More and more of our customers are small fabrication shops that can't find welders. I want a six-axis robot arm for MIG welding that stands on the floor of the cell, sold with its torch fitted. Plan on 400 a year at a middle price: cost matters, but not at the expense of a shaky torch. We're a machine builder with our own foundry and machine shop. We can't grind gear teeth, and this volume won't pay for big dies.

It has to carry 6 kg at the flange and reach 1393 mm from its upright axis to the wrist centre, as existing cells are laid out for that. It should turn at least 300° on its base, move the three big axes at 130°/s or more and the wrist axes at 300°/s or more, and come back to a taught point within ±0.1 mm. People weld inside frames, so the forearm, torch aside, must go 400 mm into a 200 mm round opening, measured from the wrist centre. A 12 kg wire feeder rides on the arm. Keep the whole thing under 180 kg with the torch, so a shop crane can hoist it. If the power goes, it must stay where it is.

It works in spatter and dust: IP54, 0 to 45 °C, and no cables outside the arm for fixtures to catch. The tool flange is ISO 9409-1-40-4-M6. The torch is a stock 350 A air-cooled one with a 28 mm shank. A crash has to be noticed, a changed torch has to land on the same point, and the welding current must stay out of the arm. Our existing cabinet supplies 220 V servo drives and 24 V for brakes, and its leads must unplug at the foot.

---

**What the shoulder has to hold**

The first static case is the arm stretched out level with the feeder on it. I budget 20 kg for the lower arm at 0.29 m from the shoulder axis, 17.5 kg for the elbow at 0.62 m, 8.3 kg for forearm and wrist at 1.10 m, 6 kg of payload at 1.33 m and the feeder's 12 kg at 0.62 m. That is 41.2 kg m × 9.81 = 404 N m. The same sum about the elbow gives 10.2 kg m, or 100 N m.

That isn't yet the worst. Feeder and forearm lie above the elbow's axis, by about 6.3 kg m in all, so tilting the forearm some 30° down swings them outward. About the elbow that makes √(10.2² + 6.3²) = 12.0 kg m, or 118 N m, and at the shoulder about 420 N m.

The reach splits into 160 mm from the upright axis to the shoulder, 575 mm of lower arm, and a forearm 645 mm long and offset by 130 mm: 160 + 575 + √(645² + 130²) = 1393 mm.

**An arm that stands to one side**

The lower arm lies beside the turntable and the elbow, so the forearm can fold past it. A central arm in a yoke would need a second bearing at each joint and would block that fold. The price is torsion: about 44 kg hangs some 0.17 m to the side, or 73 N m. The arm is therefore a closed box, with 8 mm walls and a 6 mm inner wall.

Motor 3 could sit at the shoulder and work the elbow through rods. It weighs 3.2 kg, so that saves only about 20 N m of the 404, and the rods would limit the fold. It stays in the elbow.

**Cables through the middle of the joints**

To keep cables from hanging outside, the middle of each big joint belongs to the harness. A stock motor in line with the joint would block it. So motors 1 to 3 stand beside their axes and drive hollow cycloidal reducers through one spur stage, 94 mm between centres on axis 1 and 77 mm on axes 2 and 3.

Axis 1 has a 38 mm way. Axes 2 and 3 have 29 mm, for an 11 mm power trunk and a 9 mm signal trunk. On axis 4 the four 5 mm wrist leads make a 12.1 mm bundle in a 17 mm tube. Clamps and grommets grip the leads on both sides of each joint, so no plug takes the twist. On axis 1 that is 170° over at least 0.55 m, or 310° per metre. Axis 4 is worst, at 180° over 0.34 m or 530° per metre: it needs leads rated for that, or more free length.

**Drives, axis by axis**

I count gearing at 80 % and take the lesser of the motor's torque and the reducer's rating.

- Axis 1: 3.18 N m × 120.4 × 0.8 = 306 N m; the reducer allows 490.
- Axis 2: 4.8 × 120.75 × 0.8 = 464 N m; the reducer limits it to 412, against about 420 needed in the worst pose.
- Axis 3: 2.4 × 120.75 × 0.8 = 232 N m; the reducer limits it to 200, against about 120.
- Axis 4: strain wave reducer, 34 N m.
- Axis 5: 0.32 × 80 × 0.8 = 20 N m. A 6 kg tool weighs 59 N, so its centre may lie about 0.32 m from the axis once the wrist's own weight is counted.
- Axis 6: 11 N m, which allows 0.18 m off the flange's axis.

Every motor has a spring-applied brake. The shoulder's holds 8 × 120.75 = 966 N m.

**Gears that we can't grind**

The spur gears are module 2, hobbed from 16MnCr5 and case hardened, with only their bores ground. They need 0.2 mm of backlash to absorb hardening distortion. The reducer divides it, yet on axis 1 it still leaves 0.2 / 74 / 32.54 × 1393 = 0.12 mm at full reach. On axis 2 the weight usually holds the teeth on one flank.

**A forearm that fits the opening**

A wrist motor mounted in line with axis 5 would end 57 + 101 = 158 mm from the forearm's centre line, outside a 100 mm radius. Both wrist motors therefore lie across the forearm, 133.5 and 204 mm behind the wrist centre, and drive forward by toothed belts under two side covers. The covers end 84 mm from the centre line, and their rounded edges sweep a circle of about 175 mm.

One belt drives reducer 5 in one cheek. The other drives a shaft on axis 5 and a bevel pair to reducer 6. Moving axis 5 thus turns axis 6, which the controller corrects. Shims set the bevel gears' mounting distance.

**Castings, bar and sheet**

At 400 a year the links are sand castings with 3 mm of machining stock and mostly 1.2° of draft. The base is cast iron and the turntable ductile iron, where weight does no harm. The castings from the lower arm outward are aluminium A356. Lower arm, elbow housing and neck go out for a T6 temper before machining. The cable tubes of axes 1 to 3, the wrist's shafts and the trunnion are turned from C45, hardened where a seal runs. Flat covers are laser cut. The motor hood is the one moulding, in a plain two-plate mould.

**Running into the stops**

A lug on the lower arm meets rubber buffers just past the working range. At the rear stop the drive's peak and the arm's weight give (1030 + 420) / 0.108 m = 13.4 kN. That is why the arm gets the temper; the stress at the lug's root is still to be tested.

**Spatter, grease and welding current**

Covers on milled faces have 1.5 mm foam squeezed to 1 mm on spacer rings. On as-cast faces it is 3 mm squeezed to 2 mm. Lip seals and O-rings close the gear rooms.

The torch mount is separated from the flange by an acetal disc and spigot, four bushes and a ceramic dowel. Pins locate link, sensor, clamp and torch on each other. A collision sensor carries the torch clamp.

**Building it and getting back in**

Reducer 1 goes into its gear case, that under the turntable, and both onto the base. Drive 2 and the lower arm follow. The elbow is built on a bench with its two drives and the neck, then bolted on. Fork and wrist come next, then the loom, plug by plug, then the covers and the torch. The fork's screws go in straight through four plugged holes. Each joint has a pair of gauge holes for its zero. Three lifting eyes take the sling, rated 230 kg each in a straight pull. The elbow's is pulled sideways, where it holds about half; its load has to be worked out.

**Check against the brief**

- Payload with feeder: to be tested. In the worst pose the shoulder needs about 420 N m, 2 % more than its reducer's rated 412. With the forearm level it is 404. That rating is for life, not strength: always loaded with 420 N m, the reducer would last (412 / 420)^(10/3) = 94 % of its rated hours. The motor gives 464 N m and the reducer may peak at 1030, so the arm does lift the load, but the motor has only about a tenth to spare on budgeted weights. The links are to be weighed, and reducer life and motor heat at full stretch are to be tested. If either falls short, axis 2 needs a larger reducer or motor.
- Reach: met, 1393 mm.
- Base turn: met, 340° against 300°.
- Speeds: met for short moves, 150, 160 and 170°/s against 130, then 340, 340 and 520°/s against 300. Every motor then runs over its rated 3000 rpm, up to about 4,530 in the wrist, which it may do only briefly.
- Repeatability: to be tested. Axis 1's backlash alone uses ±0.06 of the ±0.1 mm when a point is approached from both sides. The play of the other gears, reducers and belts has to be added; past ±0.1 mm, the spur gears must be paired closer.
- Steady torch: not shown. The arm's stiffness and natural frequency have to be worked out.
- Opening: met with the wrist straight, about 175 mm across, with 456 mm from the wrist centre to the elbow's front.
- Mass: met. The budget is 152 kg with torch; my tally by link comes nearer 161 kg. Both are under 180, with 19 kg left for the missing stops, covers and feeder bracket.
- No cables outside: missed on the far side. The harness runs in the open from the turntable's top to the shoulder, and loops out at the elbow to about 158 mm from the forearm's middle plane. The torch's hose package, which isn't drawn, runs outside too. The harness needs a closed cover at the shoulder and another at the elbow, with room for the fold and the motors' heat to be checked. Beside the wrist leads, axis 4's 17 mm tube has no room for the hose: may it run outside, close along the forearm?
- Holding without power: met by the brakes, 966 N m against 420 at the shoulder, 386 against 118 at the elbow, and in the wrist 102, 26 and 16 against at most 34, 20 and 11.
- IP54 and 0 to 45 °C: to be tested.
- Flange: met for bolt circle, threads, recess, pin and rim. The rim is turned to the standard's 50 mm, since a tool that centres on the outside wouldn't go over 60 mm. The torch bracket and its insulating disc are 60 mm across, because the collars of the bushes reach out to 52 mm.
- Torch and cabinet: met, with a 28 mm clamp, 220 V motors and 24 V brakes. Two plugs of different sizes at the foot can't be swapped.
- Crash sensing, torch change and insulation: provided for at the torch, to be tested. The feeder's live wire needs an insulated bracket too, which isn't in the model yet.
- Price: not costed.

Two more weak spots remain. The stops are meant for jogging speed and the drives' peak torque. A full-speed overrun carries an estimated 220 J, far beyond a buffer, and calls for an inspection. A broken stop would let the arm swing on into someone, so axes 1 to 3 need shock absorbers and stops that halt the loaded arm from full speed; their stroke and strength have to be worked out and tested, and may take some of the base's spare 40° of turn. The model below has neither these stops nor the two harness covers nor the feeder's insulated bracket, and it can't be released before they are all in it. The links and torch can also meet within the working ranges, so zones that keep them apart have to be set in the controller and tested.

design.py (build123d, millimetres) builds the pieces and their assembly, and ends with product, the parts list, where each made piece names the folder of its shop programs. Its other words: bodies: what moves as one, the first standing still; joins: how the copies of a body hold; joints: a tree, each at 0 in the pose drawn; couples: gears, screws, belts and cables; cables: drawn only; order: each copy with the way it comes from, and how far; show: about six seconds of the product at work; stands: false if it is held, hung or bolted down; mounted: what a wall, door or bench holds; yearly: how many are made in a year; spec: the ratings, loads, sizes and flows of such a product; drives: what moves each axis; tools: tool points with their payload; unit: two parts of one bought reducer or screw; tolerances: datums, sizes and fits that matter, by piece. Part 1 of 6:

FILE: design.py
"""Six-axis arc-welding arm, 6 kg, 1393 mm reach, with its MIG torch."""
import math
from collections import namedtuple
from functools import cache

from build123d import *


# ---------------------------------------------------------------- axes and pose
SHOULDER_X = 160  # axis 1 to axis 2
SHOULDER_Z = 420  # floor to axis 2
ARM_LENGTH = 575  # axis 2 to axis 3
ELBOW_OFFSET = 130  # axis 3 to axis 4
FOREARM_LENGTH = 645  # axis 3 to the wrist centre, along axis 4
WRIST_LENGTH = 110  # wrist centre to the tool face
BASE_TURN = 10  # the base against the plane of the arm
ARM_LEAN = 33  # the lower arm, back from upright
FOREARM_PITCH = 4  # the forearm, up from level
WRIST_BEND = 90  # the flange, down from the forearm's line

# ---------------------------------------------------------------- shop standards
STOCK = 3  # machining stock on castings
DRAFT = 1.2
LEAD_IN = 0.5
RING_PRESS, CHEEK_PRESS, SMALL_PRESS = 0.02, 0.01, 0.004  # only inner rings are tight: m6 on the hollow neck, k6 on the trunnion, k5 on the wrist's shafts
RING_PLAY, RING_FLOAT = 0.01, 1  # outer rings slide in their bores (G7); those of the thin-section bearings have this room on each side
SLIP = 0.04  # play of a pilot on its diameter, taken off the shaft
THIN_SHEET, PLATE, THICK_PLATE = 1.9, 3.04, 4.76  # 14 gauge, 11 gauge and 3/16 inch
GASKET, SQUEEZED = 1.5, 1  # closed-cell foam under the covers, free and screwed down on its spacer rings
THICK_GASKET, THICK_SQUEEZED = 3, 2  # the same, of a soft grade, on faces that stay as cast
SHIM = 0.91  # as drawn; the fitter picks one or two from the gauges 0.3 to 1.21, which gives steps of 0.08
SPACER_RING = {3: (3.2, 4.5), 4: (4.3, 7), 5: (5.3, 8), 6: (6.4, 12)}  # bore and outside, by screw
FACE_CORD, FACE_STEP, FACE_ROOM = 1.5, 1.15, 3.2  # O-rings in a face: the cord, and their step's depth and diameter over the ring's bore
PASSAGE, PASSAGE_RING = 6, 7  # the grease passage through a cycloidal output, and the O-ring round its mouth
SEAL_TAPER = 5  # length of the lead-in on which a tube enters its lip seal
PITCH = {3: 0.5, 4: 0.7, 5: 0.8, 6: 1, 8: 1.25, 10: 1.5, 12: 1.75, 16: 2}
CLEARANCE = {3: 3.4, 4: 4.5, 5: 5.5, 6: 6.6, 8: 9, 10: 11, 12: 13.5, 16: 18}
CAP_HEAD = {3: (5.5, 2.5), 4: (7, 3), 5: (8.5, 4), 6: (10, 5), 8: (13, 6), 10: (16, 8), 12: (18, 10)}  # ISO 4762: head, key
BUTTON_HEAD = {3: (5.7, 1.65, 2), 4: (7.6, 2.2, 2.5), 5: (9.5, 2.75, 3)}  # ISO 7380: head, height, key
COUNTERBORE = {3: 6.5, 4: 8, 5: 10, 6: 11, 8: 14.5}
DRILL_POINT, JIG_POINT = 140, 118  # carbide drills on the mill, and long twist drills in a jig
Plug = namedtuple("Plug", "d pitch length")  # DIN 906
PLUG, ACCESS_PLUG, WINDOW_PLUG = Plug(10, 1, 8), Plug(14, 1.5, 10), Plug(20, 1.5, 10)
ZERO_D, ZERO_DEPTH = 5, 6  # each joint has a reamed hole in both its links; a gauge with two pins goes in only at the joint's zero
EARTH_THREAD = 15  # earth screws are M5, on a bare spot face

X, Y, Z = Vector(1, 0, 0), Vector(0, 1, 0), Vector(0, 0, 1)
ON_FLOOR = (Align.CENTER, Align.CENTER, Align.MIN)
FLIP = Rot(180, 0, 0)


# ---------------------------------------------------------------- sketch and hole helpers
def polar(r, angle):
    return r * math.cos(math.radians(angle)), r * math.sin(math.radians(angle))


def level(z):
    return Plane.XY.offset(z)


def side(y):
    """A sketch plane at y, drawn in x and z."""
    return Plane.XZ.offset(-y)


def across(x):
    """A sketch plane at x, drawn in y and z."""
    return Plane.YZ.offset(x)


def tangent_path(circles, inset=0):
    """Lines and arcs anticlockwise round circles (u, v, r); a negative r is a hollow. Gives (start, middle, end, centre, r) of each arc."""
    rings = [(complex(u, v), r - inset) for u, v, r in circles]
    normals = []
    for (a, ra), (b, rb) in zip(rings, rings[1:] + rings[:1]):
        sine = (ra - rb) / abs(b - a)
        normals.append((b - a) / abs(b - a) * complex(sine, -math.sqrt(1 - sine * sine)))
    arcs = []
    for (c, r), arrive, leave in zip(rings, normals[-1:] + normals, normals):
        turn = leave / arrive
        sweep = math.copysign(math.atan2(turn.imag, turn.real) * math.copysign(1, r) % math.tau, r)
        middle = arrive * complex(math.cos(sweep / 2), math.sin(sweep / 2))
        arcs.append(tuple((p.real, p.imag) for p in (c + r * arrive, c + r * middle, c + r * leave, c)) + (r,))
    return arcs


def outline(plane, circles, inset=0):
    arcs, edges = tangent_path(circles, inset), []
    for arc, following in zip(arcs, arcs[1:] + arcs[:1]):
        edges += [Edge.make_three_point_arc(*arc[:3]), Edge.make_line(arc[2], following[0])]
    return plane * Face(Wire(edges))


def corners(u0, u1, v0, v1, r):
    return [(u0 + r, v0 + r, r), (u1 - r, v0 + r, r), (u1 - r, v1 - r, r), (u0 + r, v1 - r, r)]


def disc(plane, r, centre=(0, 0)):
    return plane * Pos(*centre) * Face(Wire.make_circle(r))


def polygon(plane, points):
    return plane * Face(Wire.make_polygon(points))


def is_corner(shape, edge):
    """Whether the faces at an edge meet at an angle."""
    normals = [face.normal_at(edge @ 0.5) for face in shape.faces() if edge in face.edges()]
    return len(normals) == 2 and normals[0].get_angle(normals[1]) > 10


def half_section(outer, inner=None):
    """The face to revolve about z, from profiles of (diameter, z) that both run upward."""
    inner = inner or [(0, outer[0][1]), (0, outer[-1][1])]
    return polygon(Plane.XZ, [(d / 2, z) for d, z in [*outer, *inner[::-1]]])


def stepped(z, *steps, bore=False, edge=LEAD_IN):
    """A profile from z upward through steps of (diameter, end), with its outside corners chamfered."""
    points, way = [], 1 if bore else -1
    for k, (d, end) in enumerate(steps):
        open_below = k == 0 or way * (steps[k - 1][0] - d) > 2 * edge
        open_above = k == len(steps) - 1 or way * (steps[k + 1][0] - d) > 2 * edge
        points += [(d + 2 * way * edge, z), (d, z + edge)] if open_below else [(d, z)]
        points += [(d, end - edge), (d + 2 * way * edge, end)] if open_above else [(d, end)]
        z = end
    return points


def tapered(profile, tip, length):
    """The same profile, with a long lead-in down to the diameter tip in place of its last chamfer."""
    (d, _), (_, end) = profile[-2:]
    return [*profile[:-2], (d, end - length), (tip, end)]


def spot(point, out):
    """A place on a face, with z pointing out of it."""
    out = Vector(out).normalized()
    return Location(Plane(point, x_dir=Y.cross(out) if abs(out.Y) < 0.99 else X - out * out.X, z_dir=out))


def facing(point, out):
    """A place on an upright face, with z pointing out of it and y up."""
    return Location(Plane(point, x_dir=Z.cross(Vector(out)), z_dir=out))


def ring(centre, out, circle, count, start=0):
    """A bolt circle about the line through centre along x, y or z."""
    u, v = (Y, Z) if abs(out.X) else (X, Z) if abs(out.Y) else (X, Y)
    return [spot(Vector(centre) + u * a + v * b, out) for a, b in (polar(circle / 2, start + 360 * k / count) for k in range(count))]


def on_barrel(centre, r, y, *angles):
    """Places on a round wall about a line along y."""
    return [spot((centre[0] + r * u, y, centre[1] + r * v), (u, 0, v)) for u, v in (polar(1, a) for a in angles)]


def lifted(spots, height):
    return [s * Pos(0, 0, height) for s in spots]


def from_behind(spots, thickness):
    """The same holes, where they come out on the other side of a wall."""
    return [s * Pos(0, 0, -thickness) * FLIP for s in spots]


Holes = namedtuple("Holes", "name spots kind d depth thread pitch recess point", defaults=(0, 0, None, DRILL_POINT))


def tapped(name, spots, d, length, through=False, pitch=None):
    pitch = pitch or PITCH[d]
    return Holes(name, spots, "tap", d, length if through else length + 2.5 * pitch, length + 3 * pitch if through else length, pitch)


def clear(name, spots, screw, length, sunk=0):
    return Holes(name, spots, "drill", CLEARANCE[screw], length, recess=(COUNTERBORE[screw], sunk) if sunk else None)


def plugged(name, spots, plug, wall):
    return tapped(name, spots, plug.d, wall, True, plug.pitch)


def grease_ways(spots, depth, plug=PLUG):
    return Holes("grease ways", spots, "tap", plug.d, depth, plug.length + 2 * plug.pitch, plug.pitch, point=JIG_POINT)


def zero_hole(*spots):
    return Holes("zero gauge", spots, "ream", ZERO_D, ZERO_DEPTH)


def hole_shape(hole):
    if hole.kind == "tap" and hole.thread < hole.depth:
        core = round(hole.d - hole.pitch + 0.001, 1)
        point = core / 2 / math.tan(math.radians(hole.point / 2))
        profile = [(0, -hole.depth - point), (core, -hole.depth), (core, -hole.thread), (hole.d, -hole.thread), (hole.d, 1), (0, 1)]
    elif hole.kind == "ream":
        profile = [(0, -hole.depth), (hole.d, -hole.depth), (hole.d, 1), (0, 1)]
    elif hole.kind == "blind":
        point = hole.d / 2 / math.tan(math.radians(hole.point / 2))
        profile = [(0, -hole.depth - point), (hole.d, -hole.depth), (hole.d, 1), (0, 1)]
    elif hole.recess:
        wide, sunk = hole.recess
        profile = [(0, -hole.depth - 1), (hole.d, -hole.depth - 1), (hole.d, -sunk), (wide, -sunk), (wide, 1), (0, 1)]
    else:
        profile = [(0, -hole.depth - 1), (hole.d, -hole.depth - 1), (hole.d, 1), (0, 1)]
    return Solid.revolve(polygon(Plane.XZ, [(d / 2, z) for d, z in profile]), 360, Axis.Z)


def hole_pattern(holes):
    """All holes of a piece, to subtract from it."""
    return [s * shape for hole in holes for shape in [hole_shape(hole)] for s in hole.spots]


Seat = namedtuple("Seat", "name at d depth fit cored", defaults=(False, 0))  # a machined round face or bore; cored: the hole that is there before


def seat_pattern(seats):
    """Spot faces and bores, to subtract; a fit has a lead-in."""
    shapes = []
    for seat in seats:
        mouth = [(seat.d, -LEAD_IN), (seat.d + 2 * LEAD_IN, 0), (seat.d + 2 * LEAD_IN, 0.01)] if seat.fit else [(seat.d, 0.01)]
        shapes.append(seat.at * Solid.revolve(half_section([(seat.d, -seat.depth), *mouth]), 360, Axis.Z))
    return shapes


def earth_seat(screw):
    return Seat("seat of the earth lug", screw * Pos(7, 0, STOCK), 36, STOCK)


def o_ring_step(at, bore, cored=0):
    return Seat("step for the O-ring", at, bore + FACE_ROOM, FACE_STEP, cored=cored)


Pocket = namedtuple("Pocket", "name floor box r depth")  # a milled pocket; box: its ends in x and y, and it runs out of the piece toward +y


def pocket_shape(pocket):
    return Solid.extrude(outline(Plane(pocket.floor), corners(*pocket.box, pocket.r)), Plane(pocket.floor).z_dir * pocket.depth)


def involute_outline(module, teeth, backlash, turn=0):
    """Spur teeth of 20 degrees, one of them on the line at the angle turn."""
    pitch, pressure = module * teeth / 2, math.radians(20)
    base, tip, root = pitch * math.cos(pressure), pitch + module, pitch - 1.25 * module

    def half(r):
        roll = math.acos(min(base / r, 1))
        return math.degrees((math.pi * module / 2 - backlash) / (2 * pitch) + math.tan(pressure) - pressure - math.tan(roll) + roll)

    radii = [max(base, root + 0.3 * module), pitch, tip]
    edges = []
    for k in range(teeth):
        a, step = turn + 360 * k / teeth, 360 / teeth
        foot = half(radii[0]) + math.degrees(0.12 * module / root)
        rise, fall = [polar(r, a - half(r)) for r in radii], [polar(r, a + half(r)) for r in radii[::-1]]
        edges += [Edge.make_line(polar(root, a - foot), rise[0]), Edge.make_three_point_arc(*rise), Edge.make_three_point_arc(rise[-1], polar(tip, a), fall[0]),
                  Edge.make_three_point_arc(*fall), Edge.make_line(fall[-1], polar(root, a + foot)),
                  Edge.make_line(polar(root, a + foot), polar(root, a + step - foot))]
    return Face(Wire(edges))


# ================================================================ sizes of the bought drives
Servo = namedtuple("Servo", "frame length pilot pilot_height circle screw flange shaft reach key")
MOTOR_1 = MOTOR_3 = Servo(80, 134, 70, 3, 90, 5, 8, 19, 35, 6)
MOTOR_2 = Servo(100, 183, 95, 3, 115, 8, 10, 19, 45, 6)
MOTOR_4 = Servo(60, 97, 50, 3, 70, 5, 7, 11, 30, 0)
WRIST_MOTOR = Servo(40, 101, 30, 2.5, 46, 4, 6, 8, 25, 0)
PILOT_RING = 1  # the bore of an O-ring, over the pilot that it lies round
KEY_HEIGHT = 2.5  # over the shaft
SHAFT_FLAT = 0.5

# Axes 1 to 3: the motor stands beside the axis and drives a hollow reducer through a spur stage, and the harness runs through the middle
Spur = namedtuple("Spur", "pinion gear pilot circle")  # teeth, and how the gear sits on the reducer's input
SPUR_1, ARM_SPUR = Spur(20, 74, 56, 70), Spur(28, 49, 44, 58)
GEAR_MODULE, BACKLASH = 2, 0.1  # off each gear; it leaves room for what hardening moves, since the flanks are not ground
GEAR_CENTRES, ARM_CENTRES = (GEAR_MODULE * (spur.pinion + spur.gear) / 2 for spur in (SPUR_1, ARM_SPUR))

Cycloid = namedtuple("Cycloid", "flange thick circle count screw body pilot behind output ahead out_circle out_count out_screw bore hub stand spur passage")
REDUCER_1 = Cycloid(222, 24, 204, 8, 8, 182, 20, 20, 160, 48, 125, 9, 10, 48, 84, 24, SPUR_1, (70, -100))  # passage: its radius and angle, between two screws
REDUCER_2 = Cycloid(182, 22, 167, 16, 8, 150, 13, 30, 134, 46, 104, 8, 12, 38, 70, 41, ARM_SPUR, (58, 315))
REDUCER_3 = Cycloid(138, 18, 126, 16, 6, 112, 13, 30, 98, 46, 80, 6, 10, 38, 70, 41, ARM_SPUR, (43, 30))
OUTPUT_PILOT = 4  # how far a cycloidal output sits in its recess
ORING_CORD, ORING_GROOVE, ORING_WIDTH, ORING_AT = 2, 1.6, 2.7, 8
RATIO_1, RATIO_2, RATIO_3, RATIO_4, RATIO_5, RATIO_6 = 32.54, 69, 69, 80, 80, 50

Wave = namedtuple("Wave", "flange thick circle count body behind output ahead out_circle out_count out_screw")
REDUCER_4 = Wave(95, 8, 84, 12, 74, 25.5, 62, 19, 46, 8, 4)
REDUCER_5 = Wave(74, 6, 67, 12, 60, 4.5, 50, 18, 25, 6, 5)
REDUCER_6 = Wave(63, 25, 54, 8, 44, 4, 46, 21, 17, 6, 4)
WAVE_SCREW = 3
WAVE_4_BORE, WAVE_4_SHAFT, WAVE_4_HUB, WAVE_4_END, WAVE_4_CIRCLE = 21, 26, 34, 31.5, 27.5
PULLEY_4_HUB, PULLEY_4_PILOT = 40, 4  # the driven pulley's hub, and how far its H7 recess reaches over the reducer's input flange

BELT_PITCH, BELT_WIDTH = 3, 9  # HTD 3M
PULLEY_FACE, PULLEY_FLANGE, PULLEY_HUB = 10.3, 1.2, 7.5
PULLEY_MIDDLE = PULLEY_HUB + PULLEY_FLANGE + PULLEY_FACE / 2
PULLEY_LENGTH = PULLEY_MIDDLE + PULLEY_FACE / 2 + PULLEY_FLANGE
ELBOW_TEETH, WRIST_TEETH, MOTOR_4_HUB, WRIST_HUB = 48, 24, 22, 17
BELT_4, BELT_5, BELT_6 = 276, 339, 480  # pitch lengths
BELT_4_SPAN = (BELT_4 - ELBOW_TEETH * BELT_PITCH) / 2
BELT_5_SPAN, BELT_6_SPAN = ((length - WRIST_TEETH * BELT_PITCH) / 2 for length in (BELT_5, BELT_6))
Buffer = namedtuple("Buffer", "d height round")
BUFFER, SHOULDER_BUFFER, BUFFER_STUD = Buffer(25, 15, 5), Buffer(32, 20, 10), 10
GROMMET_HOLE, GROMMET_WALL, GROMMET_PITCH = 36, 8, 6.5
GROMMET_GRIP = 0.4  # each way is so much narrower than its cable, which it holds and seals

# ================================================================ base
BASE_R, BASE_HEIGHT, BASE_WALL = 202, 170, 9
FOOT_SQUARE, FOOT_R, FOOT_THICK, FOOT_BOLT = 320, 26, 20, 16
FOOT_PAD, FOOT_BOSS = 35, 2  # each bolt bears on a faced boss with a flank of 45 degrees
DECK_UNDER, DECK_TOP, HUB_R, HUB_UNDER, HUB_TOP = 56, 68, 96, 48, 74  # the deck that carries reducer 1
DECK_RIBS, DECK_RIB, DECK_RIB_UNDER = (0, 45, 90, 135, 225, 270, 315), 10, 22
BOX_FRONT, BOX_REAR, BOX_HALF, BOX_BOTTOM, BOX_TOP, BOX_EDGE, BOX_WALL = -212, -415, 136, 3, 135, 12, 5
BOX_FLANGE, BOX_RIM, BOX_RIM_WIDTH = 8, 9, 17
# The stop of axis 1: a block on the base and a dog on the turntable, each with its foot let into a pocket, which takes the blow off the screws
Stop = namedtuple("Stop", "high nose length rows sink")
STOP_BLOCK, STOP_DOG = Stop(40, 20, 42, (-10, 10), 6), Stop(24, 22, 43, (0,), 8.5)
STOP_WIDTH, STOP_FOOT, STOP_CORNER, STOP_SPAN = 64, 14, 7, 42
STOP_FACE, STOP_Z = 185, 152
TUBE_1_D, TUBE_1_BORE, TUBE_1_FLANGE, TUBE_1_THICK, TUBE_1_TOP, TUBE_1_TIP = 45, 38, 75, 6, 195, 41.5
HUB_RING = 50  # O-rings over and under the hub keep the grease of axis 1 from running out along the tube
STUB_FACE = BOX_FRONT + SQUEEZED  # the flange for the box
STUB_FOOT = STUB_FACE - 1.5 * STOCK  # the same, as cast
STUB_WINDOW = corners(-BOX_HALF + 11, BOX_HALF - 11, 12, BOX_TOP - 9, 6)
OUTPUT_1_Z = HUB_TOP - OUTPUT_PILOT
SEAT_1_Z = OUTPUT_1_Z + REDUCER_1.ahead
OUTLET_ANGLE, OUTLET_Z, OUTLET_BAR = 90, 59, 24  # the old grease of reducer 1 leaves under it, through a bar cast along a rib of the deck
OUTPUT_1_TURN = OUTLET_ANGLE + REDUCER_1.passage[1]


def on_drum(angle, z):
    slope = math.tan(math.radians(DRAFT))
    return spot((*polar(BASE_R - (z + STOCK) * slope, angle), z), (*polar(1, angle), 0))


def stop_pocket(name, floor, stop):
    return Pocket(name, floor, (-STOP_WIDTH / 2, STOP_WIDTH / 2, -stop.high / 2, stop.high / 2 + 20), STOP_CORNER, STOP_FOOT + 1)


def stop_screws(floor, stop):
    return [floor * Pos(u * STOP_SPAN / 2, v) for u in (-1, 1) for v in stop.rows]


FOOT_HOLES = [spot((u * FOOT_SQUARE / 2, v * FOOT_SQUARE / 2, FOOT_THICK), Z) for u in (-1, 1) for v in (-1, 1)]
OUTPUT_1_SCREWS = ring((0, 0, HUB_UNDER), -Z, REDUCER_1.out_circle, REDUCER_1.out_count, OUTPUT_1_TURN)
PASSAGE_1, BASE_OUTLET = spot((*polar(REDUCER_1.passage[0], OUTLET_ANGLE), OUTPUT_1_Z), Z), on_drum(OUTLET_ANGLE, OUTLET_Z)
TUBE_1_SCREWS = ring((0, 0, HUB_UNDER), -Z, 62, 3)
BOX_SCREW_AT = [(y, z) for y in (-108, 108) for z in (30, 108)]
BOX_SCREWS = [spot((STUB_FACE, y, z), -X) for y, z in BOX_SCREW_AT]
STUB_EARS = [[(y, z, 9), (y + math.copysign(22, y), z, 10)] for y, z in BOX_SCREW_AT]
STOP_POCKET = stop_pocket("pocket of the stop block", facing((STOP_FACE, 0, STOP_Z), X), STOP_BLOCK)
STOP_SCREWS = stop_screws(STOP_POCKET.floor, STOP_BLOCK)
FLOOR_PINS = [spot((*polar(204, a), 0), -Z) for a in (45, 225)]  # two pins in the floor plate put the base back in its place
DECK_DRAINS = [spot((*polar(150, a), DECK_TOP), Z) for a in (22.5, 112.5, 247.5, 337.5)]
BASE_PLUGS = [on_drum(-113, 117), on_drum(-64, 117)]  # to look for leaks at reducer 1
MOTOR_1_ANGLE, INLET_ANGLE, INLET_Z, GREASING_TURN = 60, 180, 29, -90
# with axis 1 at GREASING_TURN, the grease gun's tube reaches the nipple of the gear case through this window
BASE_WINDOWS = [on_drum(MOTOR_1_ANGLE + INLET_ANGLE + GREASING_TURN, SEAT_1_Z + INLET_Z)]
ZERO_1_ANGLE = 90
HUB_FACES = [spot((0, 0, OUTPUT_1_Z), Z), spot((0, 0, HUB_UNDER), -Z)]
BASE_SEATS = [Seat("hub top", spot((0, 0, HUB_TOP + STOCK), Z), 2 * HUB_R + 8, STOCK, cored=TUBE_1_D - 8),
              Seat("pilot of reducer 1", spot((0, 0, HUB_TOP), Z), REDUCER_1.output, OUTPUT_PILOT, True, TUBE_1_D - 8),
              Seat("hub underside", spot((0, 0, HUB_UNDER - STOCK), -Z), 2 * HUB_R - 32, STOCK, cored=TUBE_1_D - 8),
              *(o_ring_step(face, HUB_RING, TUBE_1_D - 8) for face in HUB_FACES), o_ring_step(PASSAGE_1, PASSAGE_RING)._replace(name="step of the grease passage"),
              Seat("bore for the cable tube", spot((0, 0, OUTPUT_1_Z - FACE_STEP), Z), TUBE_1_D, OUTPUT_1_Z - HUB_UNDER, True, TUBE_1_D - 8),
              *(Seat("foot pad", s * Pos(0, 0, STOCK), FOOT_PAD + 1, STOCK) for s in FOOT_HOLES)]
BASE_HOLES = [clear("floor bolts", FOOT_HOLES, FOOT_BOLT, FOOT_THICK), clear("reducer 1", OUTPUT_1_SCREWS, REDUCER_1.out_screw, OUTPUT_1_Z - HUB_UNDER),
              tapped("cable tube", TUBE_1_SCREWS, 5, 12), tapped("connector box", BOX_SCREWS, 6, 14), tapped("stop block", STOP_SCREWS, 8, 14),
              plugged("inspection plugs", BASE_PLUGS, PLUG, BASE_WALL + 1), plugged("grease windows", BASE_WINDOWS, WINDOW_PLUG, BASE_WALL + 1),
              clear("drains", DECK_DRAINS, 6, DECK_TOP - DECK_UNDER), Holes("floor pins", FLOOR_PINS, "ream", 10, 12), zero_hole(on_drum(ZERO_1_ANGLE, 158)),
              grease_ways([BASE_OUTLET], BASE_R - REDUCER_1.passage[0] + 2, ACCESS_PLUG),
              Holes("grease passage", [PASSAGE_1], "drill", PASSAGE, OUTPUT_1_Z - OUTLET_Z - 2),
              tapped("range limiters", [on_drum(-109, 156), on_drum(-145, 156)], 8, BASE_WALL + 1, True)]


@cache
def base_outer():
    with BuildPart() as body:
        extrude(disc(level(-STOCK), BASE_R), BASE_HEIGHT + STOCK, taper=DRAFT)
        fillet(body.edges().group_by(Axis.Z)[-1], 3)
        with BuildSketch(level(-STOCK)):
            with PolarLocations(0, 4, 45):
                add(outline(Plane.XY, [(FOOT_SQUARE / math.sqrt(2), 0, FOOT_R), (140, 0, 62)]))
        extrude(amount=FOOT_THICK - FOOT_BOSS + STOCK, taper=3)
        fillet(body.edges(Select.NEW), 4)
        for pad in lifted(FOOT_HOLES, -FOOT_BOSS):
            extrude(disc(Plane(pad), FOOT_PAD / 2 + FOOT_BOSS), FOOT_BOSS + STOCK, taper=45)
        with BuildPart() as stub:
            extrude(polygon(level(-STOCK), [(STUB_FOOT, -BOX_HALF), (-100, -BOX_HALF), (-100, BOX_HALF), (STUB_FOOT, BOX_HALF)]), BOX_TOP + STOCK, taper=DRAFT)
            fillet(stub.edges().filter_by(Axis.X).group_by(Axis.Z)[-1], BOX_EDGE)
        fillet(body.edges(Select.NEW), 4)
    return body.part


@cache
def base_room():
    """The rooms over and under the deck, and the cable way to the box."""
    inside = BASE_R - BASE_WALL
    with BuildPart() as room:
        extrude(disc(level(-STOCK), inside), DECK_UNDER + STOCK, taper=DRAFT)
        extrude(disc(level(DECK_TOP), inside - 1.5), BASE_HEIGHT - DECK_TOP, taper=DRAFT)
        fillet(room.edges().filter_by(GeomType.CIRCLE).filter_by_position(Axis.Z, DECK_UNDER, DECK_TOP), 6)
        with BuildPart(mode=Mode.SUBTRACT):
            revolve(half_section([(2 * HUB_R - 44, HUB_UNDER - STOCK), (2 * HUB_R, DECK_UNDER + 1), (2 * HUB_R + 4, DECK_TOP - 1),
                                  (2 * HUB_R - 4, HUB_TOP + STOCK)]), Axis.Z)
            for angle in DECK_RIBS:
                rib = polygon(Plane.XZ.rotated((0, 0, angle)),
                              [(HUB_R - 12, DECK_UNDER + 1), (HUB_R - 12, HUB_UNDER), (BASE_R, DECK_RIB_UNDER), (BASE_R, DECK_UNDER + 1)])
                extrude(rib, DECK_RIB / 2, both=True)
        fillet(room.edges(Select.NEW), 2.5)
        extrude(disc(Plane(BASE_OUTLET), OUTLET_BAR / 2), REDUCER_1.passage[0] - BASE_R - 10, mode=Mode.SUBTRACT)
        boss = corners(STOP_FACE - 24, BASE_R, -STOP_WIDTH / 2 - 10, STOP_WIDTH / 2 + 10, 5)
        extrude(outline(level(STOP_Z - STOP_BLOCK.high / 2 - 8), boss), 60, mode=Mode.SUBTRACT)
        with BuildPart():
            extrude(outline(across(STUB_FOOT), STUB_WINDOW), 76, dir=X)
            extrude(disc(level(-STOCK), BASE_R), BASE_HEIGHT, taper=DRAFT, mode=Mode.SUBTRACT)
            for ear in STUB_EARS:
                extrude(outline(across(STUB_FOOT), ear), 27, dir=X, mode=Mode.SUBTRACT)
            extrude(outline(across(STUB_FOOT), corners(-92, 92, 10, DECK_UNDER - 4, 8)), 61, dir=X)
        with Locations((0, 0, HUB_UNDER - 10)):
            Cylinder(TUBE_1_D / 2 - 4, 50, align=ON_FLOOR)
    return room.part


def make_base():
    with BuildPart() as base:
        add(base_outer())
        add(base_room(), mode=Mode.SUBTRACT)
        split(bisect_by=Plane.XY, keep=Keep.TOP)
        split(bisect_by=across(STUB_FACE), keep=Keep.TOP)
        add(pocket_shape(STOP_POCKET), mode=Mode.SUBTRACT)
        add(seat_pattern(BASE_SEATS), mode=Mode.SUBTRACT)
        add(hole_pattern(BASE_HOLES), mode=Mode.SUBTRACT)
    return base.part


# the connector box and what it holds
LID_X, LID_Y, LID_LENGTH, LID_WIDTH, LID_SEAT = -266, 32, 96, 172, BOX_TOP + 1
LID_OUTLINE = corners(LID_X - LID_LENGTH / 2, LID_X + LID_LENGTH / 2, LID_Y - LID_WIDTH / 2, LID_Y + LID_WIDTH / 2, 5)
EARTH_X, EARTH_Y, EARTH_Z = -385, 105, 69  # the earth screw, on a boss behind the connector plate
BOX_EARTH = facing((EARTH_X, EARTH_Y, EARTH_Z), -X)
PANEL_HALF, PANEL_BOTTOM, PANEL_TOP = 132, 6, 131
SOCKET_Y, SOCKET_Z = 45, 68
Socket = namedtuple("Socket", "y holes cutout")  # heavy-duty housings of two sizes, so that neither takes the other's plug
SIGNAL_SOCKET, POWER_SOCKET = SOCKETS = Socket(-SOCKET_Y, (32, 83), (36, 66)), Socket(SOCKET_Y, (32, 103), (36, 86))  # sizes 10 B and 16 B
RATING_X, RATING_Z, RATING_SIZE, RATING_THICK = -318, 82, (140, 42), 1.21
BOARD_SIZE, BOARD_HOLES, BOARD_THICK, BOARD_STANDOFF, BOARD_PLUG_Y = (62, 100), (52, 90), 1.6, 10, 42
ENTRY_HALF, ENTRY_Z, ENTRY_R = 36, 30, 12  # the slot through which the harness leaves the box
LID_SCREWS = [spot((LID_X + u * (LID_LENGTH / 2 - 7), LID_Y + v * (LID_WIDTH / 2 - 8), LID_SEAT), Z) for u in (-1, 1) for v in (-1, 1)]
PANEL_SCREWS = [spot((BOX_REAR, v * (PANEL_HALF - 6), z), -X) for v in (-1, 1) for z in (22, SOCKET_Z, 114)]
PANEL_X, LID_Z = BOX_REAR - SQUEEZED, LID_SEAT + SQUEEZED
LID_WINDOW = corners(LID_X - 35, LID_X + 35, LID_Y - 68, LID_Y + 68, 8)
PANEL_WINDOW = corners(BOX_RIM_WIDTH - BOX_HALF, BOX_HALF - BOX_RIM_WIDTH, BOX_BOTTOM + BOX_RIM_WIDTH - 1, BOX_TOP - BOX_RIM_WIDTH + 1, 4)
SOCKET_SCREWS = [spot((PANEL_X - THICK_PLATE, s.y + u * s.holes[0] / 2, SOCKET_Z + v * s.holes[1] / 2), -X) for s in SOCKETS for u in (-1, 1) for v in (-1, 1)]
BOARD_SCREWS = [(u * BOARD_HOLES[0] / 2, v * BOARD_HOLES[1] / 2) for u in (-1, 1) for v in (-1, 1)]
CELL_X, CELL_PLUS, HOLDER_PEGS = 12, 22, ((-6, 2.75), (6, 49.23))  # two Keystone 2460 holders for AA cells
BOX_HOLES = [clear("base", from_behind(lifted(BOX_SCREWS, SQUEEZED + BOX_FLANGE), BOX_FLANGE), 6, BOX_FLANGE),
             tapped("connector plate", PANEL_SCREWS, 5, BOX_RIM, True),
             tapped("battery lid", LID_SCREWS, 4, BOX_WALL + 4, True), tapped("earth screw", [BOX_EARTH], 5, EARTH_THREAD)]
BOX_SEATS = [Seat("seat of the earth lug", BOX_EARTH * Pos(0, 0, STOCK), 24, STOCK)]


@cache
def box_outer():
    with BuildPart() as body:
        narrow = BOX_HALF - (BOX_TOP - BOX_BOTTOM) * math.tan(math.radians(DRAFT))
        section = [(-BOX_HALF, BOX_BOTTOM), (BOX_HALF, BOX_BOTTOM), (narrow, BOX_TOP), (-narrow, BOX_TOP)]
        extrude(polygon(across(BOX_REAR - STOCK), section), BOX_FRONT - BOX_REAR + 2 * STOCK, dir=X)
        fillet(body.edges().filter_by(Axis.X).group_by(Axis.Z)[-1], BOX_EDGE)
        extrude(outline(level(BOX_TOP), LID_OUTLINE, -1), LID_SEAT + STOCK - BOX_TOP, dir=Z, taper=5)
    return body.part


@cache
def box_room():
    with BuildPart() as room:
        extrude(outline(across(BOX_REAR + BOX_RIM), corners(-BOX_HALF + 2, BOX_HALF - 2, BOX_BOTTOM, BOX_TOP, BOX_EDGE), BOX_WALL),
                BOX_FRONT - BOX_FLANGE - BOX_REAR - BOX_RIM, dir=X)
        fillet([e for f in room.faces().filter_by(Axis.X) for e in f.edges()], 3)
        extrude(outline(level(BOX_TOP - BOX_WALL - 3), corners(BOX_REAR + 94, BOX_FRONT - 2, LID_Y - LID_WIDTH / 2, LID_Y + LID_WIDTH / 2, 8)), 5,
                mode=Mode.SUBTRACT)
        extrude(outline(across(EARTH_X - STOCK), [(EARTH_Y, EARTH_Z, 8), (BOX_HALF, EARTH_Z, 9)]), 25, dir=X, mode=Mode.SUBTRACT)
        extrude(outline(across(BOX_REAR - STOCK), PANEL_WINDOW), 20, dir=X)
        extrude(outline(across(BOX_FRONT + STOCK), [(v * ENTRY_HALF, ENTRY_Z, ENTRY_R) for v in (-1, 1)]), 20, dir=-X)
        extrude(outline(level(LID_SEAT + STOCK), LID_WINDOW), 19, dir=-Z)
    return room.part


def make_connector_box():
    with BuildPart() as box:
        add(box_outer())
        add(box_room(), mode=Mode.SUBTRACT)
        split(bisect_by=across(BOX_REAR), keep=Keep.TOP)
        split(bisect_by=across(BOX_FRONT), keep=Keep.BOTTOM)
        split(bisect_by=level(LID_SEAT), keep=Keep.BOTTOM)
        add(seat_pattern(BOX_SEATS), mode=Mode.SUBTRACT)
        add(hole_pattern(BOX_HOLES), mode=Mode.SUBTRACT)
    return box.part


PANEL_HOLES = [tapped("sockets", [spot((-s.position.Y, s.position.Z, THICK_PLATE), Z) for s in SOCKET_SCREWS], 4, THICK_PLATE, True)]


def make_connector_plate():
    with BuildPart() as plate:
        with BuildSketch():
            with Locations((0, (PANEL_TOP + PANEL_BOTTOM) / 2)):
                RectangleRounded(2 * PANEL_HALF, PANEL_TOP - PANEL_BOTTOM, 10)
            for socket in SOCKETS:
                with Locations((-socket.y, SOCKET_Z)):
                    RectangleRounded(*socket.cutout, 3, mode=Mode.SUBTRACT)
            with Locations([(s.position.Y, s.position.Z) for s in PANEL_SCREWS]):
                Circle(CLEARANCE[5] / 2, mode=Mode.SUBTRACT)
        extrude(amount=THICK_PLATE)
        add(hole_pattern(PANEL_HOLES), mode=Mode.SUBTRACT)
    return plate.part


def gasket(outlines, windows, ears, holes, screw, thick=GASKET):
    """A flat gasket: its outlines less its windows, with ears that hold the screws' spacer rings."""
    with BuildPart() as seal:
        with BuildSketch():
            add(outlines)
            add(windows, mode=Mode.SUBTRACT)
            for ear in ears:
                add(ear & Sketch(outlines[:1]))
            with Locations(holes):
                Circle(SPACER_RING[screw][1] / 2, mode=Mode.SUBTRACT)
        extrude(amount=thick)
    return seal.part


def make_connector_box_gasket():
    rim = outline(Plane.XY, corners(3 - BOX_HALF, BOX_HALF - 3, BOX_BOTTOM, BOX_TOP, BOX_EDGE))
    return gasket([rim], [outline(Plane.XY, STUB_WINDOW)], [outline(Plane.XY, ear) for ear in STUB_EARS], BOX_SCREW_AT, 6)


def make_connector_plate_gasket():
    rim = outline(Plane.XY, corners(-PANEL_HALF, PANEL_HALF, PANEL_BOTTOM, PANEL_TOP, 10))
    tips = [disc(Plane.XY, 4, (-s.position.Y, s.position.Z)) for s in SOCKET_SCREWS]  # room for the tips of the sockets' screws
    return gasket([rim], [outline(Plane.XY, PANEL_WINDOW), *tips], [], [(s.position.Y, s.position.Z) for s in PANEL_SCREWS], 5)


def make_battery_lid_gasket():
    return gasket([outline(Plane.XY, LID_OUTLINE)], [outline(Plane.XY, LID_WINDOW)], [], [(s.position.X, s.position.Y) for s in LID_SCREWS], 4)


STANDOFF_HOLE = 4.2
LID_HOLES = [Holes("standoffs", [spot((u, v, THIN_SHEET), Z) for u, v in BOARD_SCREWS], "drill", STANDOFF_HOLE, THIN_SHEET)]


def make_battery_lid():
    with BuildPart() as lid:
        with BuildSketch():
            RectangleRounded(LID_LENGTH, LID_WIDTH, 5)
            with Locations([(s.position.X - LID_X, s.position.Y - LID_Y) for s in LID_SCREWS]):
                Circle(CLEARANCE[4] / 2, mode=Mode.SUBTRACT)
        extrude(amount=THIN_SHEET)
        add(hole_pattern(LID_HOLES), mode=Mode.SUBTRACT)
    return lid.part


def make_battery_board():
    with BuildPart() as board:
        with BuildSketch():
            Rectangle(*BOARD_SIZE)
            with Locations(BOARD_SCREWS):
                Circle(1.6, mode=Mode.SUBTRACT)
            with Locations([(u * CELL_X - x, CELL_PLUS - y) for u in (-1, 1) for x, y in HOLDER_PEGS]):
                Circle(1.32, mode=Mode.SUBTRACT)
        extrude(amount=BOARD_THICK)
    return board.part


def make_rating_plate():
    with BuildPart() as plate:
        with BuildSketch():
            RectangleRounded(*RATING_SIZE, 2)
        extrude(amount=RATING_THICK)
    return plate.part


def stop_outlines(stop):
    """The foot and the nose."""
    low, high = SLIP - stop.high / 2, stop.high / 2
    return [outline(Plane.XY, corners(-half, half, low, high, r)) for half, r in ((STOP_WIDTH / 2 - SLIP, STOP_CORNER), (stop.nose / 2, 2))]


def stop_holes(stop):
    return [clear("screws", stop_screws(Pos(0, 0, STOP_FOOT), stop), 8, STOP_FOOT, stop.sink)]


def stop_piece(stop, more_holes=()):
    foot, nose = stop_outlines(stop)
    with BuildPart() as piece:
        extrude(foot, STOP_FOOT)
        extrude(nose, stop.length)
        add(hole_pattern([*stop_holes(stop), *more_holes]), mode=Mode.SUBTRACT)
    return piece.part


def make_stop_block():
    return stop_piece(STOP_BLOCK)


TUBE_1_LENGTH = TUBE_1_TOP - HUB_UNDER
TUBE_1_OUTER = tapered(stepped(-TUBE_1_THICK, (TUBE_1_FLANGE, 0), (TUBE_1_D - SLIP, TUBE_1_LENGTH), edge=1), TUBE_1_TIP, SEAL_TAPER)
TUBE_1_INNER = tapered(stepped(-TUBE_1_THICK, (TUBE_1_BORE, TUBE_1_LENGTH), bore=True, edge=1.5), TUBE_1_BORE + 1.4, 1.5)
TUBE_1_HOLES = [clear("screws", [Pos(0, 0, -HUB_UNDER - TUBE_1_THICK) * s for s in TUBE_1_SCREWS], 5, TUBE_1_THICK)]


def make_axis_1_cable_tube():
    with BuildPart() as tube:
        revolve(half_section(TUBE_1_OUTER, TUBE_1_INNER), Axis.Z)
        add(hole_pattern(TUBE_1_HOLES), mode=Mode.SUBTRACT)
    return tube.part


# ================================================================ axis 1: gear case and spur stage
TABLE_UNDER = 175
GEAR_Z, GEAR_WIDTH = SEAT_1_Z + REDUCER_1.stand, 16
PINION_Z, PINION_WIDTH, PINION_LENGTH, PINION_HUB = GEAR_Z - 1, 18, 29, 32
CASE_R, CASE_FLANGE, CASE_RING_R, CASE_SPIGOT, CASE_SPIGOT_H, CASE_CIRCLE = 149, 16, 111, 80, 13, 270  # the spigot lifts the seal over the turntable's floor
CASE_HEIGHT = TABLE_UNDER - SEAT_1_Z
CASE_ROOM, CASE_ROOF, PINION_ROOM = 160, 14, 50
SEAL_1 = (TUBE_1_D, 62, 8)
CASE_SCREWS = ring((0, 0, CASE_HEIGHT - CASE_FLANGE), -Z, CASE_CIRCLE, 9)[1:]
REDUCER_1_SCREWS = ring((0, 0, 0), -Z, REDUCER_1.circle, REDUCER_1.count, 180 / REDUCER_1.count)
MOTOR_1_SCREWS = ring((GEAR_CENTRES, 0, CASE_HEIGHT), Z, MOTOR_1.circle, 4, 45)
CASE_INLET = spot((*polar(CASE_RING_R, INLET_ANGLE), INLET_Z), (*polar(1, INLET_ANGLE), 0))
MOTOR_1_SEAT, MOTOR_1_RECESS = spot((GEAR_CENTRES, 0, CASE_HEIGHT), Z), MOTOR_1.pilot_height + 0.5
CASE_SEATS = [Seat("pilot of reducer 1", spot((0, 0, 0), -Z), REDUCER_1.body + SLIP, REDUCER_1.behind + 1, True, CASE_ROOM),
              Seat("seat of the lip seal", spot((0, 0, CASE_HEIGHT + CASE_SPIGOT_H), Z), SEAL_1[1], SEAL_1[2], True, 42),
              Seat("way for the cable tube", spot((0, 0, CASE_HEIGHT + CASE_SPIGOT_H - SEAL_1[2]), Z), 50, CASE_ROOF + CASE_SPIGOT_H - SEAL_1[2] + 1, True, 42),
              o_ring_step(MOTOR_1_SEAT, MOTOR_1.pilot + PILOT_RING),
              Seat("pilot of motor 1", MOTOR_1_SEAT * Pos(0, 0, -FACE_STEP), MOTOR_1.pilot, MOTOR_1_RECESS - FACE_STEP, True),
              Seat("pinion room", MOTOR_1_SEAT * Pos(0, 0, -MOTOR_1_RECESS), PINION_ROOM, CASE_HEIGHT - MOTOR_1_RECESS - REDUCER_1.behind - 1)]
CASE_HOLES = [clear("turntable", CASE_SCREWS, 10, CASE_FLANGE, 0), tapped("reducer 1", REDUCER_1_SCREWS, 8, 19), tapped("motor 1", MOTOR_1_SCREWS, 5, 10),
              grease_ways([CASE_INLET], CASE_RING_R - CASE_ROOM / 2 + 2)]


@cache
def gear_case_outer():
    under = CASE_HEIGHT - CASE_FLANGE - 2
    with BuildPart() as body:
        revolve(half_section([(2 * CASE_RING_R - 2, -STOCK), (2 * CASE_RING_R, under - 3), (2 * CASE_RING_R + 6, under), (2 * CASE_R - 1, under),
                              (2 * CASE_R, CASE_HEIGHT + STOCK),
                              (CASE_SPIGOT + 2 * STOCK + 2, CASE_HEIGHT + STOCK), (CASE_SPIGOT + 2 * STOCK, CASE_HEIGHT + CASE_SPIGOT_H + STOCK)]), Axis.Z)
        extrude(disc(level(under + 1), PINION_ROOM / 2 + 10, (GEAR_CENTRES, 0)), under - 12, dir=-Z, taper=3)
        fillet(body.edges(Select.NEW), 3)
    return body.part


@cache
def gear_case_room():
    with BuildPart() as room:
        step, roof = REDUCER_1.behind + 1 - STOCK, CASE_HEIGHT - CASE_ROOF
        revolve(half_section([(REDUCER_1.body - 2 * STOCK, -STOCK), (REDUCER_1.body - 2 * STOCK, step), (CASE_ROOM, step), (CASE_ROOM, roof), (42, roof),
                              (42, CASE_HEIGHT + CASE_SPIGOT_H + STOCK)]), Axis.Z)
        fillet(room.edges().filter_by(GeomType.CIRCLE).filter_by(lambda e: e.radius > 60).sort_by(Axis.Z)[-1], 2)
        fillet(room.edges().filter_by(GeomType.CIRCLE).filter_by(lambda e: e.radius > CASE_ROOM / 2 + 1).sort_by(Axis.Z)[-1], 3)
    return room.part


CASE_SPOT_FACES = [Seat("screw seat", s * Pos(0, 0, 3), 20, 3) for s in CASE_SCREWS]


def make_gear_case():
    with BuildPart() as case:
        add(gear_case_outer())
        add(gear_case_room(), mode=Mode.SUBTRACT)
        split(bisect_by=Plane.XY, keep=Keep.TOP)
        top, spigot = CASE_HEIGHT + CASE_SPIGOT_H, CASE_SPIGOT - SLIP
        revolve(half_section([(400, CASE_HEIGHT), (400, top + 10)],
                             [(spigot, CASE_HEIGHT), (spigot, top - LEAD_IN), (spigot - 2 * LEAD_IN, top), (0, top), (0, top + 10)]), Axis.Z,
                mode=Mode.SUBTRACT)
        add(seat_pattern(CASE_SEATS + CASE_SPOT_FACES), mode=Mode.SUBTRACT)
        add(hole_pattern(CASE_HOLES), mode=Mode.SUBTRACT)
    return case.part


GEAR_SINK = 6


def gear_profiles(spur):
    return stepped(0, (GEAR_MODULE * (spur.gear + 2), GEAR_WIDTH)), stepped(0, (spur.pilot, GEAR_WIDTH), bore=True)


def gear_holes(spur):
    return clear("reducer input", ring((0, 0, GEAR_WIDTH), Z, spur.circle, 6), 5, GEAR_WIDTH, GEAR_SINK)


def toothed_disc(teeth, width):
    """The ends of its teeth are chamfered, to slide into mesh."""
    tip = GEAR_MODULE * (teeth + 2)
    with BuildPart() as wheel:
        extrude(involute_outline(GEAR_MODULE, teeth, BACKLASH), width, dir=Z)
        revolve(half_section(stepped(0, (tip + 2 * LEAD_IN, width), edge=2 * LEAD_IN)), Axis.Z, mode=Mode.INTERSECT)
    return wheel.part


def make_centre_gear(spur):
    bore = gear_profiles(spur)[1]
    with BuildPart() as gear:
        add(toothed_disc(spur.gear, GEAR_WIDTH))
        revolve(half_section([(bore[0][0], -1), *bore, (bore[0][0], GEAR_WIDTH + 1)]), Axis.Z, mode=Mode.SUBTRACT)
        add(hole_pattern([gear_holes(spur)]), mode=Mode.SUBTRACT)
    return gear.part


def pinion_profile(spur):
    return stepped(0, (GEAR_MODULE * (spur.pinion + 2), PINION_WIDTH), (PINION_HUB, PINION_LENGTH))


# motors 1 to 3 have the same shaft and key
PINION_INNER = stepped(0, (MOTOR_1.shaft, PINION_LENGTH), bore=True)
PINION_KEYWAY = MOTOR_1.shaft / 2 + 2.8  # DIN 6885, 6 x 6
PINION_SET_SCREW = spot((0, PINION_HUB / 2, (PINION_WIDTH + PINION_LENGTH) / 2), Y)
PINION_HOLES = [tapped("set screw", [PINION_SET_SCREW], 5, (PINION_HUB - MOTOR_1.shaft) / 2 + 1, True)]

def make_pinion(spur):
    with BuildPart() as pinion:
        add(toothed_disc(spur.pinion, PINION_WIDTH))
        revolve(half_section(pinion_profile(spur)[-3:]), Axis.Z)
        revolve(half_section(PINION_INNER), Axis.Z, mode=Mode.SUBTRACT)
        Box(PINION_KEYWAY, MOTOR_1.key, PINION_LENGTH, align=(Align.MIN, Align.CENTER, Align.MIN), mode=Mode.SUBTRACT)
        add(hole_pattern(PINION_HOLES), mode=Mode.SUBTRACT)
    return pinion.part


# ================================================================ the gear rooms of axes 2 and 3
SHOULDER = (SHOULDER_X, SHOULDER_Z)
SEAT_Y, MOTOR_SEAT_Y, ROOF, GREASE_Y = -98, -20, 18, -79  # faces of the reducer and the motor; the grease ways open behind the reducer's pilot
ROOF_Y, GEAR_ROOM_Y = MOTOR_SEAT_Y - ROOF, SEAT_Y + REDUCER_2.behind
PINION_WAY, PINION_LOBE, LOBE_WALL = 66, 72, 7
TUBE_D, TUBE_BORE, TUBE_TIP, TUBE_WAY, TUBE_END, TUBE_SEAL = 35, 29, 32, 40, MOTOR_SEAT_Y + 6, (35, 47, 7)
Drive = namedtuple("Drive", "centre angle reducer motor room floor")  # angle: where the motor stands; floor: the end of the pinion's lobe
DRIVE_2, DRIVE_3 = Drive(SHOULDER, 60, REDUCER_2, MOTOR_2, 176, -68), Drive((0, 0), 0, REDUCER_3, MOTOR_3, 120, -61)


def drive_plane(drive, y, out=0):
    """A plane at y that looks toward the arm, with x toward the motor; its origin lies so far out from the axis."""
    (x, z), (u, v) = drive.centre, polar(1, drive.angle)
    return Plane((x + out * u, y, z + out * v), x_dir=(u, 0, v), z_dir=-Y)


def motor_side(drive, y, out=0):
    return drive_plane(drive, y, out).location * FLIP


def motor_screws(drive):
    return [motor_side(drive, MOTOR_SEAT_Y, ARM_CENTRES) * s for s in ring((0, 0, 0), Z, drive.motor.circle, 4, 45)]


def drive_seats(drive):
    unit, motor, face = drive.reducer, drive.motor, motor_side(drive, MOTOR_SEAT_Y, ARM_CENTRES)
    recess, pinion, tube = motor.pilot_height + 0.5, PINION_WAY - 2 * STOCK, TUBE_WAY - 2 * STOCK
    return [Seat("face of the reducer", drive_plane(drive, SEAT_Y - STOCK).location, unit.flange + 8, STOCK, cored=unit.body - 2 * STOCK),
            Seat("pilot of the reducer", drive_plane(drive, SEAT_Y).location, unit.body, unit.behind + 1, True, unit.body - 2 * STOCK),
            Seat("face of the motor", face * Pos(0, 0, STOCK), 1.4 * motor.frame, STOCK, cored=pinion),
            o_ring_step(face, motor.pilot + PILOT_RING, pinion),
            Seat("pilot of the motor", face * Pos(0, 0, -FACE_STEP), motor.pilot, recess - FACE_STEP, True, pinion),
            Seat("way for the pinion", face * Pos(0, 0, -recess), PINION_WAY, ROOF + 1 - recess, cored=pinion),
            Seat("face of the seal", motor_side(drive, MOTOR_SEAT_Y + STOCK), TUBE_SEAL[1] + 9, STOCK, cored=tube),
            Seat("seat of the seal", motor_side(drive, MOTOR_SEAT_Y), TUBE_SEAL[1], TUBE_SEAL[2] + 1, True, tube),
            Seat("way for the cable tube", motor_side(drive, MOTOR_SEAT_Y - TUBE_SEAL[2] - 1), TUBE_WAY, ROOF - TUBE_SEAL[2], cored=tube)]


def motor_boss(drive, parting):
    """The wall round the pinion, and the motor's pad."""
    half, plane = drive.motor.frame / 2 + 3, drive_plane(drive, parting, ARM_CENTRES)
    with BuildPart() as boss:
        extrude(disc(plane, PINION_LOBE / 2 + LOBE_WALL), parting - drive.floor + LOBE_WALL, taper=DRAFT)
        fillet(boss.edges().sort_by(Axis.Y)[0], 5)
        extrude(outline(plane, corners(-half, half, -half, half, 12)), parting - MOTOR_SEAT_Y - STOCK, taper=DRAFT)
    return boss.part


def drive_core(drive):
    unit, face = drive.reducer, MOTOR_SEAT_Y + STOCK
    with BuildPart() as core:
        extrude(disc(drive_plane(drive, ROOF_Y), drive.room / 2), ROOF_Y - GEAR_ROOM_Y)
        fillet(core.edges().filter_by(GeomType.CIRCLE), 2.5)
        with BuildPart() as lobe:
            extrude(disc(drive_plane(drive, ROOF_Y, ARM_CENTRES), PINION_LOBE / 2), ROOF_Y - drive.floor)
            fillet(lobe.edges().filter_by(GeomType.CIRCLE), 2)
        extrude(disc(drive_plane(drive, GEAR_ROOM_Y), unit.body / 2 - STOCK), GEAR_ROOM_Y - SEAT_Y + STOCK)
        extrude(disc(drive_plane(drive, face), TUBE_WAY / 2 - STOCK), face - ROOF_Y)
        extrude(disc(drive_plane(drive, face, ARM_CENTRES), PINION_WAY / 2 - STOCK), face - ROOF_Y)
    return core.part


def buffer_seat(centre, r, angle, way, y, back):
    """The seat of a buffer, so far back from a lug that circles centre and stands at angle from +x; way: the sense in which the lug arrives."""
    (x, z), (u, v) = polar(r, angle), polar(1, angle - 90 * way)
    return spot((centre[0] + x - u * back, y, centre[1] + z - v * back), (u, 0, v))


# ================================================================ turntable
TABLE_R, TABLE_TOP, TABLE_LOW, TABLE_WALL, TABLE_FLOOR = 207, 320, 263, 8, 10
SLOPE_FOOT, SLOPE_HEAD = -102, -35
SLOPE_ANGLE = math.degrees(math.atan2(TABLE_TOP - TABLE_LOW, SLOPE_HEAD - SLOPE_FOOT))
SLOPE = Plane((SLOPE_FOOT, 0, TABLE_LOW)).rotated((0, -SLOPE_ANGLE, 0))
TAIL_X, TAIL_HALF = -231, 70
FLANK_R, FLANK_START = 330, 82  # the nose's flanks leave the drum at this angle
FLANK_CENTRE = polar(TABLE_R - FLANK_R, -FLANK_START)
NOSE_LOW, NOSE_HIGH = 216, 254
LUG_FROM, LUG_TO, LUG_OUT, LUG_UNDER, EYE_X, EYE_Y = -40, 16, 271, 276, -15, 255  # the eye stands outside the plane of the arm
BARREL_R, BARREL_NEAR, BARREL_FAR, GUSSET_NEAR, GUSSET_FOOT = 106, -95, 8, -66, -24
GUSSET_KNEE, GUSSET_POCKET, EYE_BOSS = (-17, 347), 8, 8
MOTOR_POCKET, POCKET_OPENS = 178, 45  # the room behind the gear room, and the way that it opens
HUB_RELIEF = 2.5  # the deck is hollowed under the arm's hub
HATCH = (-11, 105, 24, 140)
HOOD_RIM, HOOD_WALL, HOOD_FOOT = 14, 3, 3
TABLE_GROMMET, FAR_EYE, FAR_EYE_BOSS = (158, 127), (72, 176), 2
LEAD_CLAMP, LEAD_PAD, CLAMP_SPAN = (-68, -75), 12, 44  # the clamp of motor 1's leads stands on a pad of the floor, under the rear cover
WELL_DRAIN, DRAIN_R = 24, 175  # a notch leads out of motor 1's well past the gear case's flange; it and three holes drain into the base
LUG_2_ANGLE, FRONT_STOP, FRONT_BUFFER_R = 115.5, 155.5, 123  # the front face of the arm's stop lug, and where it meets its buffer


def on_flank(x, z, out=0):
    """A place on the nose's near flank."""
    way = Vector(x - FLANK_CENTRE[0], -math.sqrt(FLANK_R**2 - (x - FLANK_CENTRE[0]) ** 2), 0) / FLANK_R
    return spot(Vector(*FLANK_CENTRE, z) + way * (FLANK_R + out), way)


BUFFERS_2 = [spot((52, -118, TABLE_TOP), Z), buffer_seat(SHOULDER, FRONT_BUFFER_R, LUG_2_ANGLE - FRONT_STOP, -1, -98, SHOULDER_BUFFER.height - 1)]
EYES = [spot((EYE_X, -EYE_Y, TABLE_TOP + EYE_BOSS), Z), spot((*FAR_EYE, TABLE_TOP + FAR_EYE_BOSS), Z)]
TABLE_SCREWS = [Rot(0, 0, MOTOR_1_ANGLE) * Pos(0, 0, SEAT_1_Z + CASE_FLANGE) * s for s in CASE_SCREWS]
DOG_X, DOG_BOSS = -218, 204
DOG_POCKET = stop_pocket("pocket of the stop dog", facing((DOG_X, 0, TABLE_UNDER + STOP_FOOT), -X) * Rot(90, 0, 0), STOP_DOG)
DOG_SCREWS = stop_screws(DOG_POCKET.floor, STOP_DOG)
TAIL_Z, TAIL_PLATE = 220, (128, 78)
TAIL_WINDOW = corners(-45, 45, DOG_BOSS + 2, TAIL_Z + 24, 8)
TAIL_SCREWS = [spot((TAIL_X, y, TAIL_Z + z), -X) for y in (-55, 55) for z in (-26, 26)]
REAR_COVER_HALF, REAR_COVER_LIP, REAR_COVER_UP, REAR_COVER_BEND = 140, 26, 84, 3.2
SLOPE_WINDOW = corners(12, REAR_COVER_UP - 12, -115, 115, 10)
LIP_SCREWS = [spot((SLOPE_FOOT - 15, v * (REAR_COVER_HALF - 10), TABLE_LOW), Z) for v in (-1, 1)]
SLOPE_SCREWS = [SLOPE.location * Pos(REAR_COVER_UP - 12, v * (REAR_COVER_HALF - 10), 0) for v in (-1, 1)]
SIDE_COVER = [(33, 178), (211, 178), (247, 312), (33, 312)]  # corners in x and z
SIDE_SCREW_AT = [(42, 304), (119, 304), (236, 304), (222, 246), (206, 186), (42, 186)]
SIDE_SCREWS = [on_flank(x, z) for x, z in SIDE_SCREW_AT]
LEAD_CLAMP_AT = Pos(*LEAD_CLAMP, TABLE_UNDER + TABLE_FLOOR + LEAD_PAD) * Rot(0, 0, 90)
LEAD_CLAMP_SCREWS = [LEAD_CLAMP_AT * Pos(u * CLAMP_SPAN / 2, 0) for u in (-1, 1)]
TABLE_DRAINS = [spot((*polar(DRAIN_R, a), TABLE_UNDER), -Z) for a in (160, 240, 320)]
HOOD_SCREWS = [spot((x, y, TABLE_TOP), Z)
               for x, y in [(HATCH[1] + 8, HATCH[2] + 12), (HATCH[1] + 8, HATCH[3] - 12), (HATCH[0] + 10, HATCH[3] + 8), (HATCH[1] - 24, HATCH[3] + 8)]]
REDUCER_2_SCREWS = ring((SHOULDER_X, SEAT_Y, SHOULDER_Z), -Y, REDUCER_2.circle, REDUCER_2.count, 180 / REDUCER_2.count)
MOTOR_2_SCREWS = motor_screws(DRIVE_2)
TABLE_PLUGS = on_barrel(SHOULDER, BARREL_R, GREASE_Y, 180, -22.5)
TABLE_EARTH = motor_side(DRIVE_2, MOTOR_SEAT_Y) * Rot(0, 0, 85) * Pos(97, 0) * Rot(0, 0, 180)  # for the lead that bonds the lower arm
ZERO_Y = -82
TABLE_SEATS = [Seat("pilot of the gear case", spot((0, 0, TABLE_UNDER), -Z), CASE_SPIGOT, TABLE_FLOOR + 1, True, CASE_SPIGOT - 2 * STOCK),
               *drive_seats(DRIVE_2), earth_seat(TABLE_EARTH), *(Seat("seat of the eye", s * Pos(0, 0, STOCK), 32, STOCK) for s in EYES)]
TABLE_HOLES = [tapped("gear case", TABLE_SCREWS, 10, 22, True), tapped("stop dog", DOG_SCREWS, 8, DOG_BOSS - TABLE_UNDER - STOP_FOOT, True),
               tapped("reducer 2", REDUCER_2_SCREWS, REDUCER_2.screw, 16), tapped("motor 2", MOTOR_2_SCREWS, MOTOR_2.screw, 12),
               tapped("lifting eyes", EYES, 10, 20), tapped("hood and rear cover", HOOD_SCREWS + LIP_SCREWS + SLOPE_SCREWS, 4, TABLE_WALL, True),
               tapped("tail plate", TAIL_SCREWS, 4, TABLE_WALL, True), tapped("side cover", SIDE_SCREWS, 4, 10),
               tapped("buffers", BUFFERS_2, 6, BUFFER_STUD + 1.5), tapped("earth screw", [TABLE_EARTH], 5, EARTH_THREAD),
               grease_ways(TABLE_PLUGS, BARREL_R - REDUCER_2.body / 2 + 2), clear("drains", TABLE_DRAINS, 6, TABLE_FLOOR),
               tapped("lead clamp", LEAD_CLAMP_SCREWS, 5, 14),
               zero_hole(spot((*polar(TABLE_R - 0.7, ZERO_1_ANGLE), TABLE_UNDER + 6), (*polar(1, ZERO_1_ANGLE), 0)), *on_barrel(SHOULDER, BARREL_R, ZERO_Y, 0))]
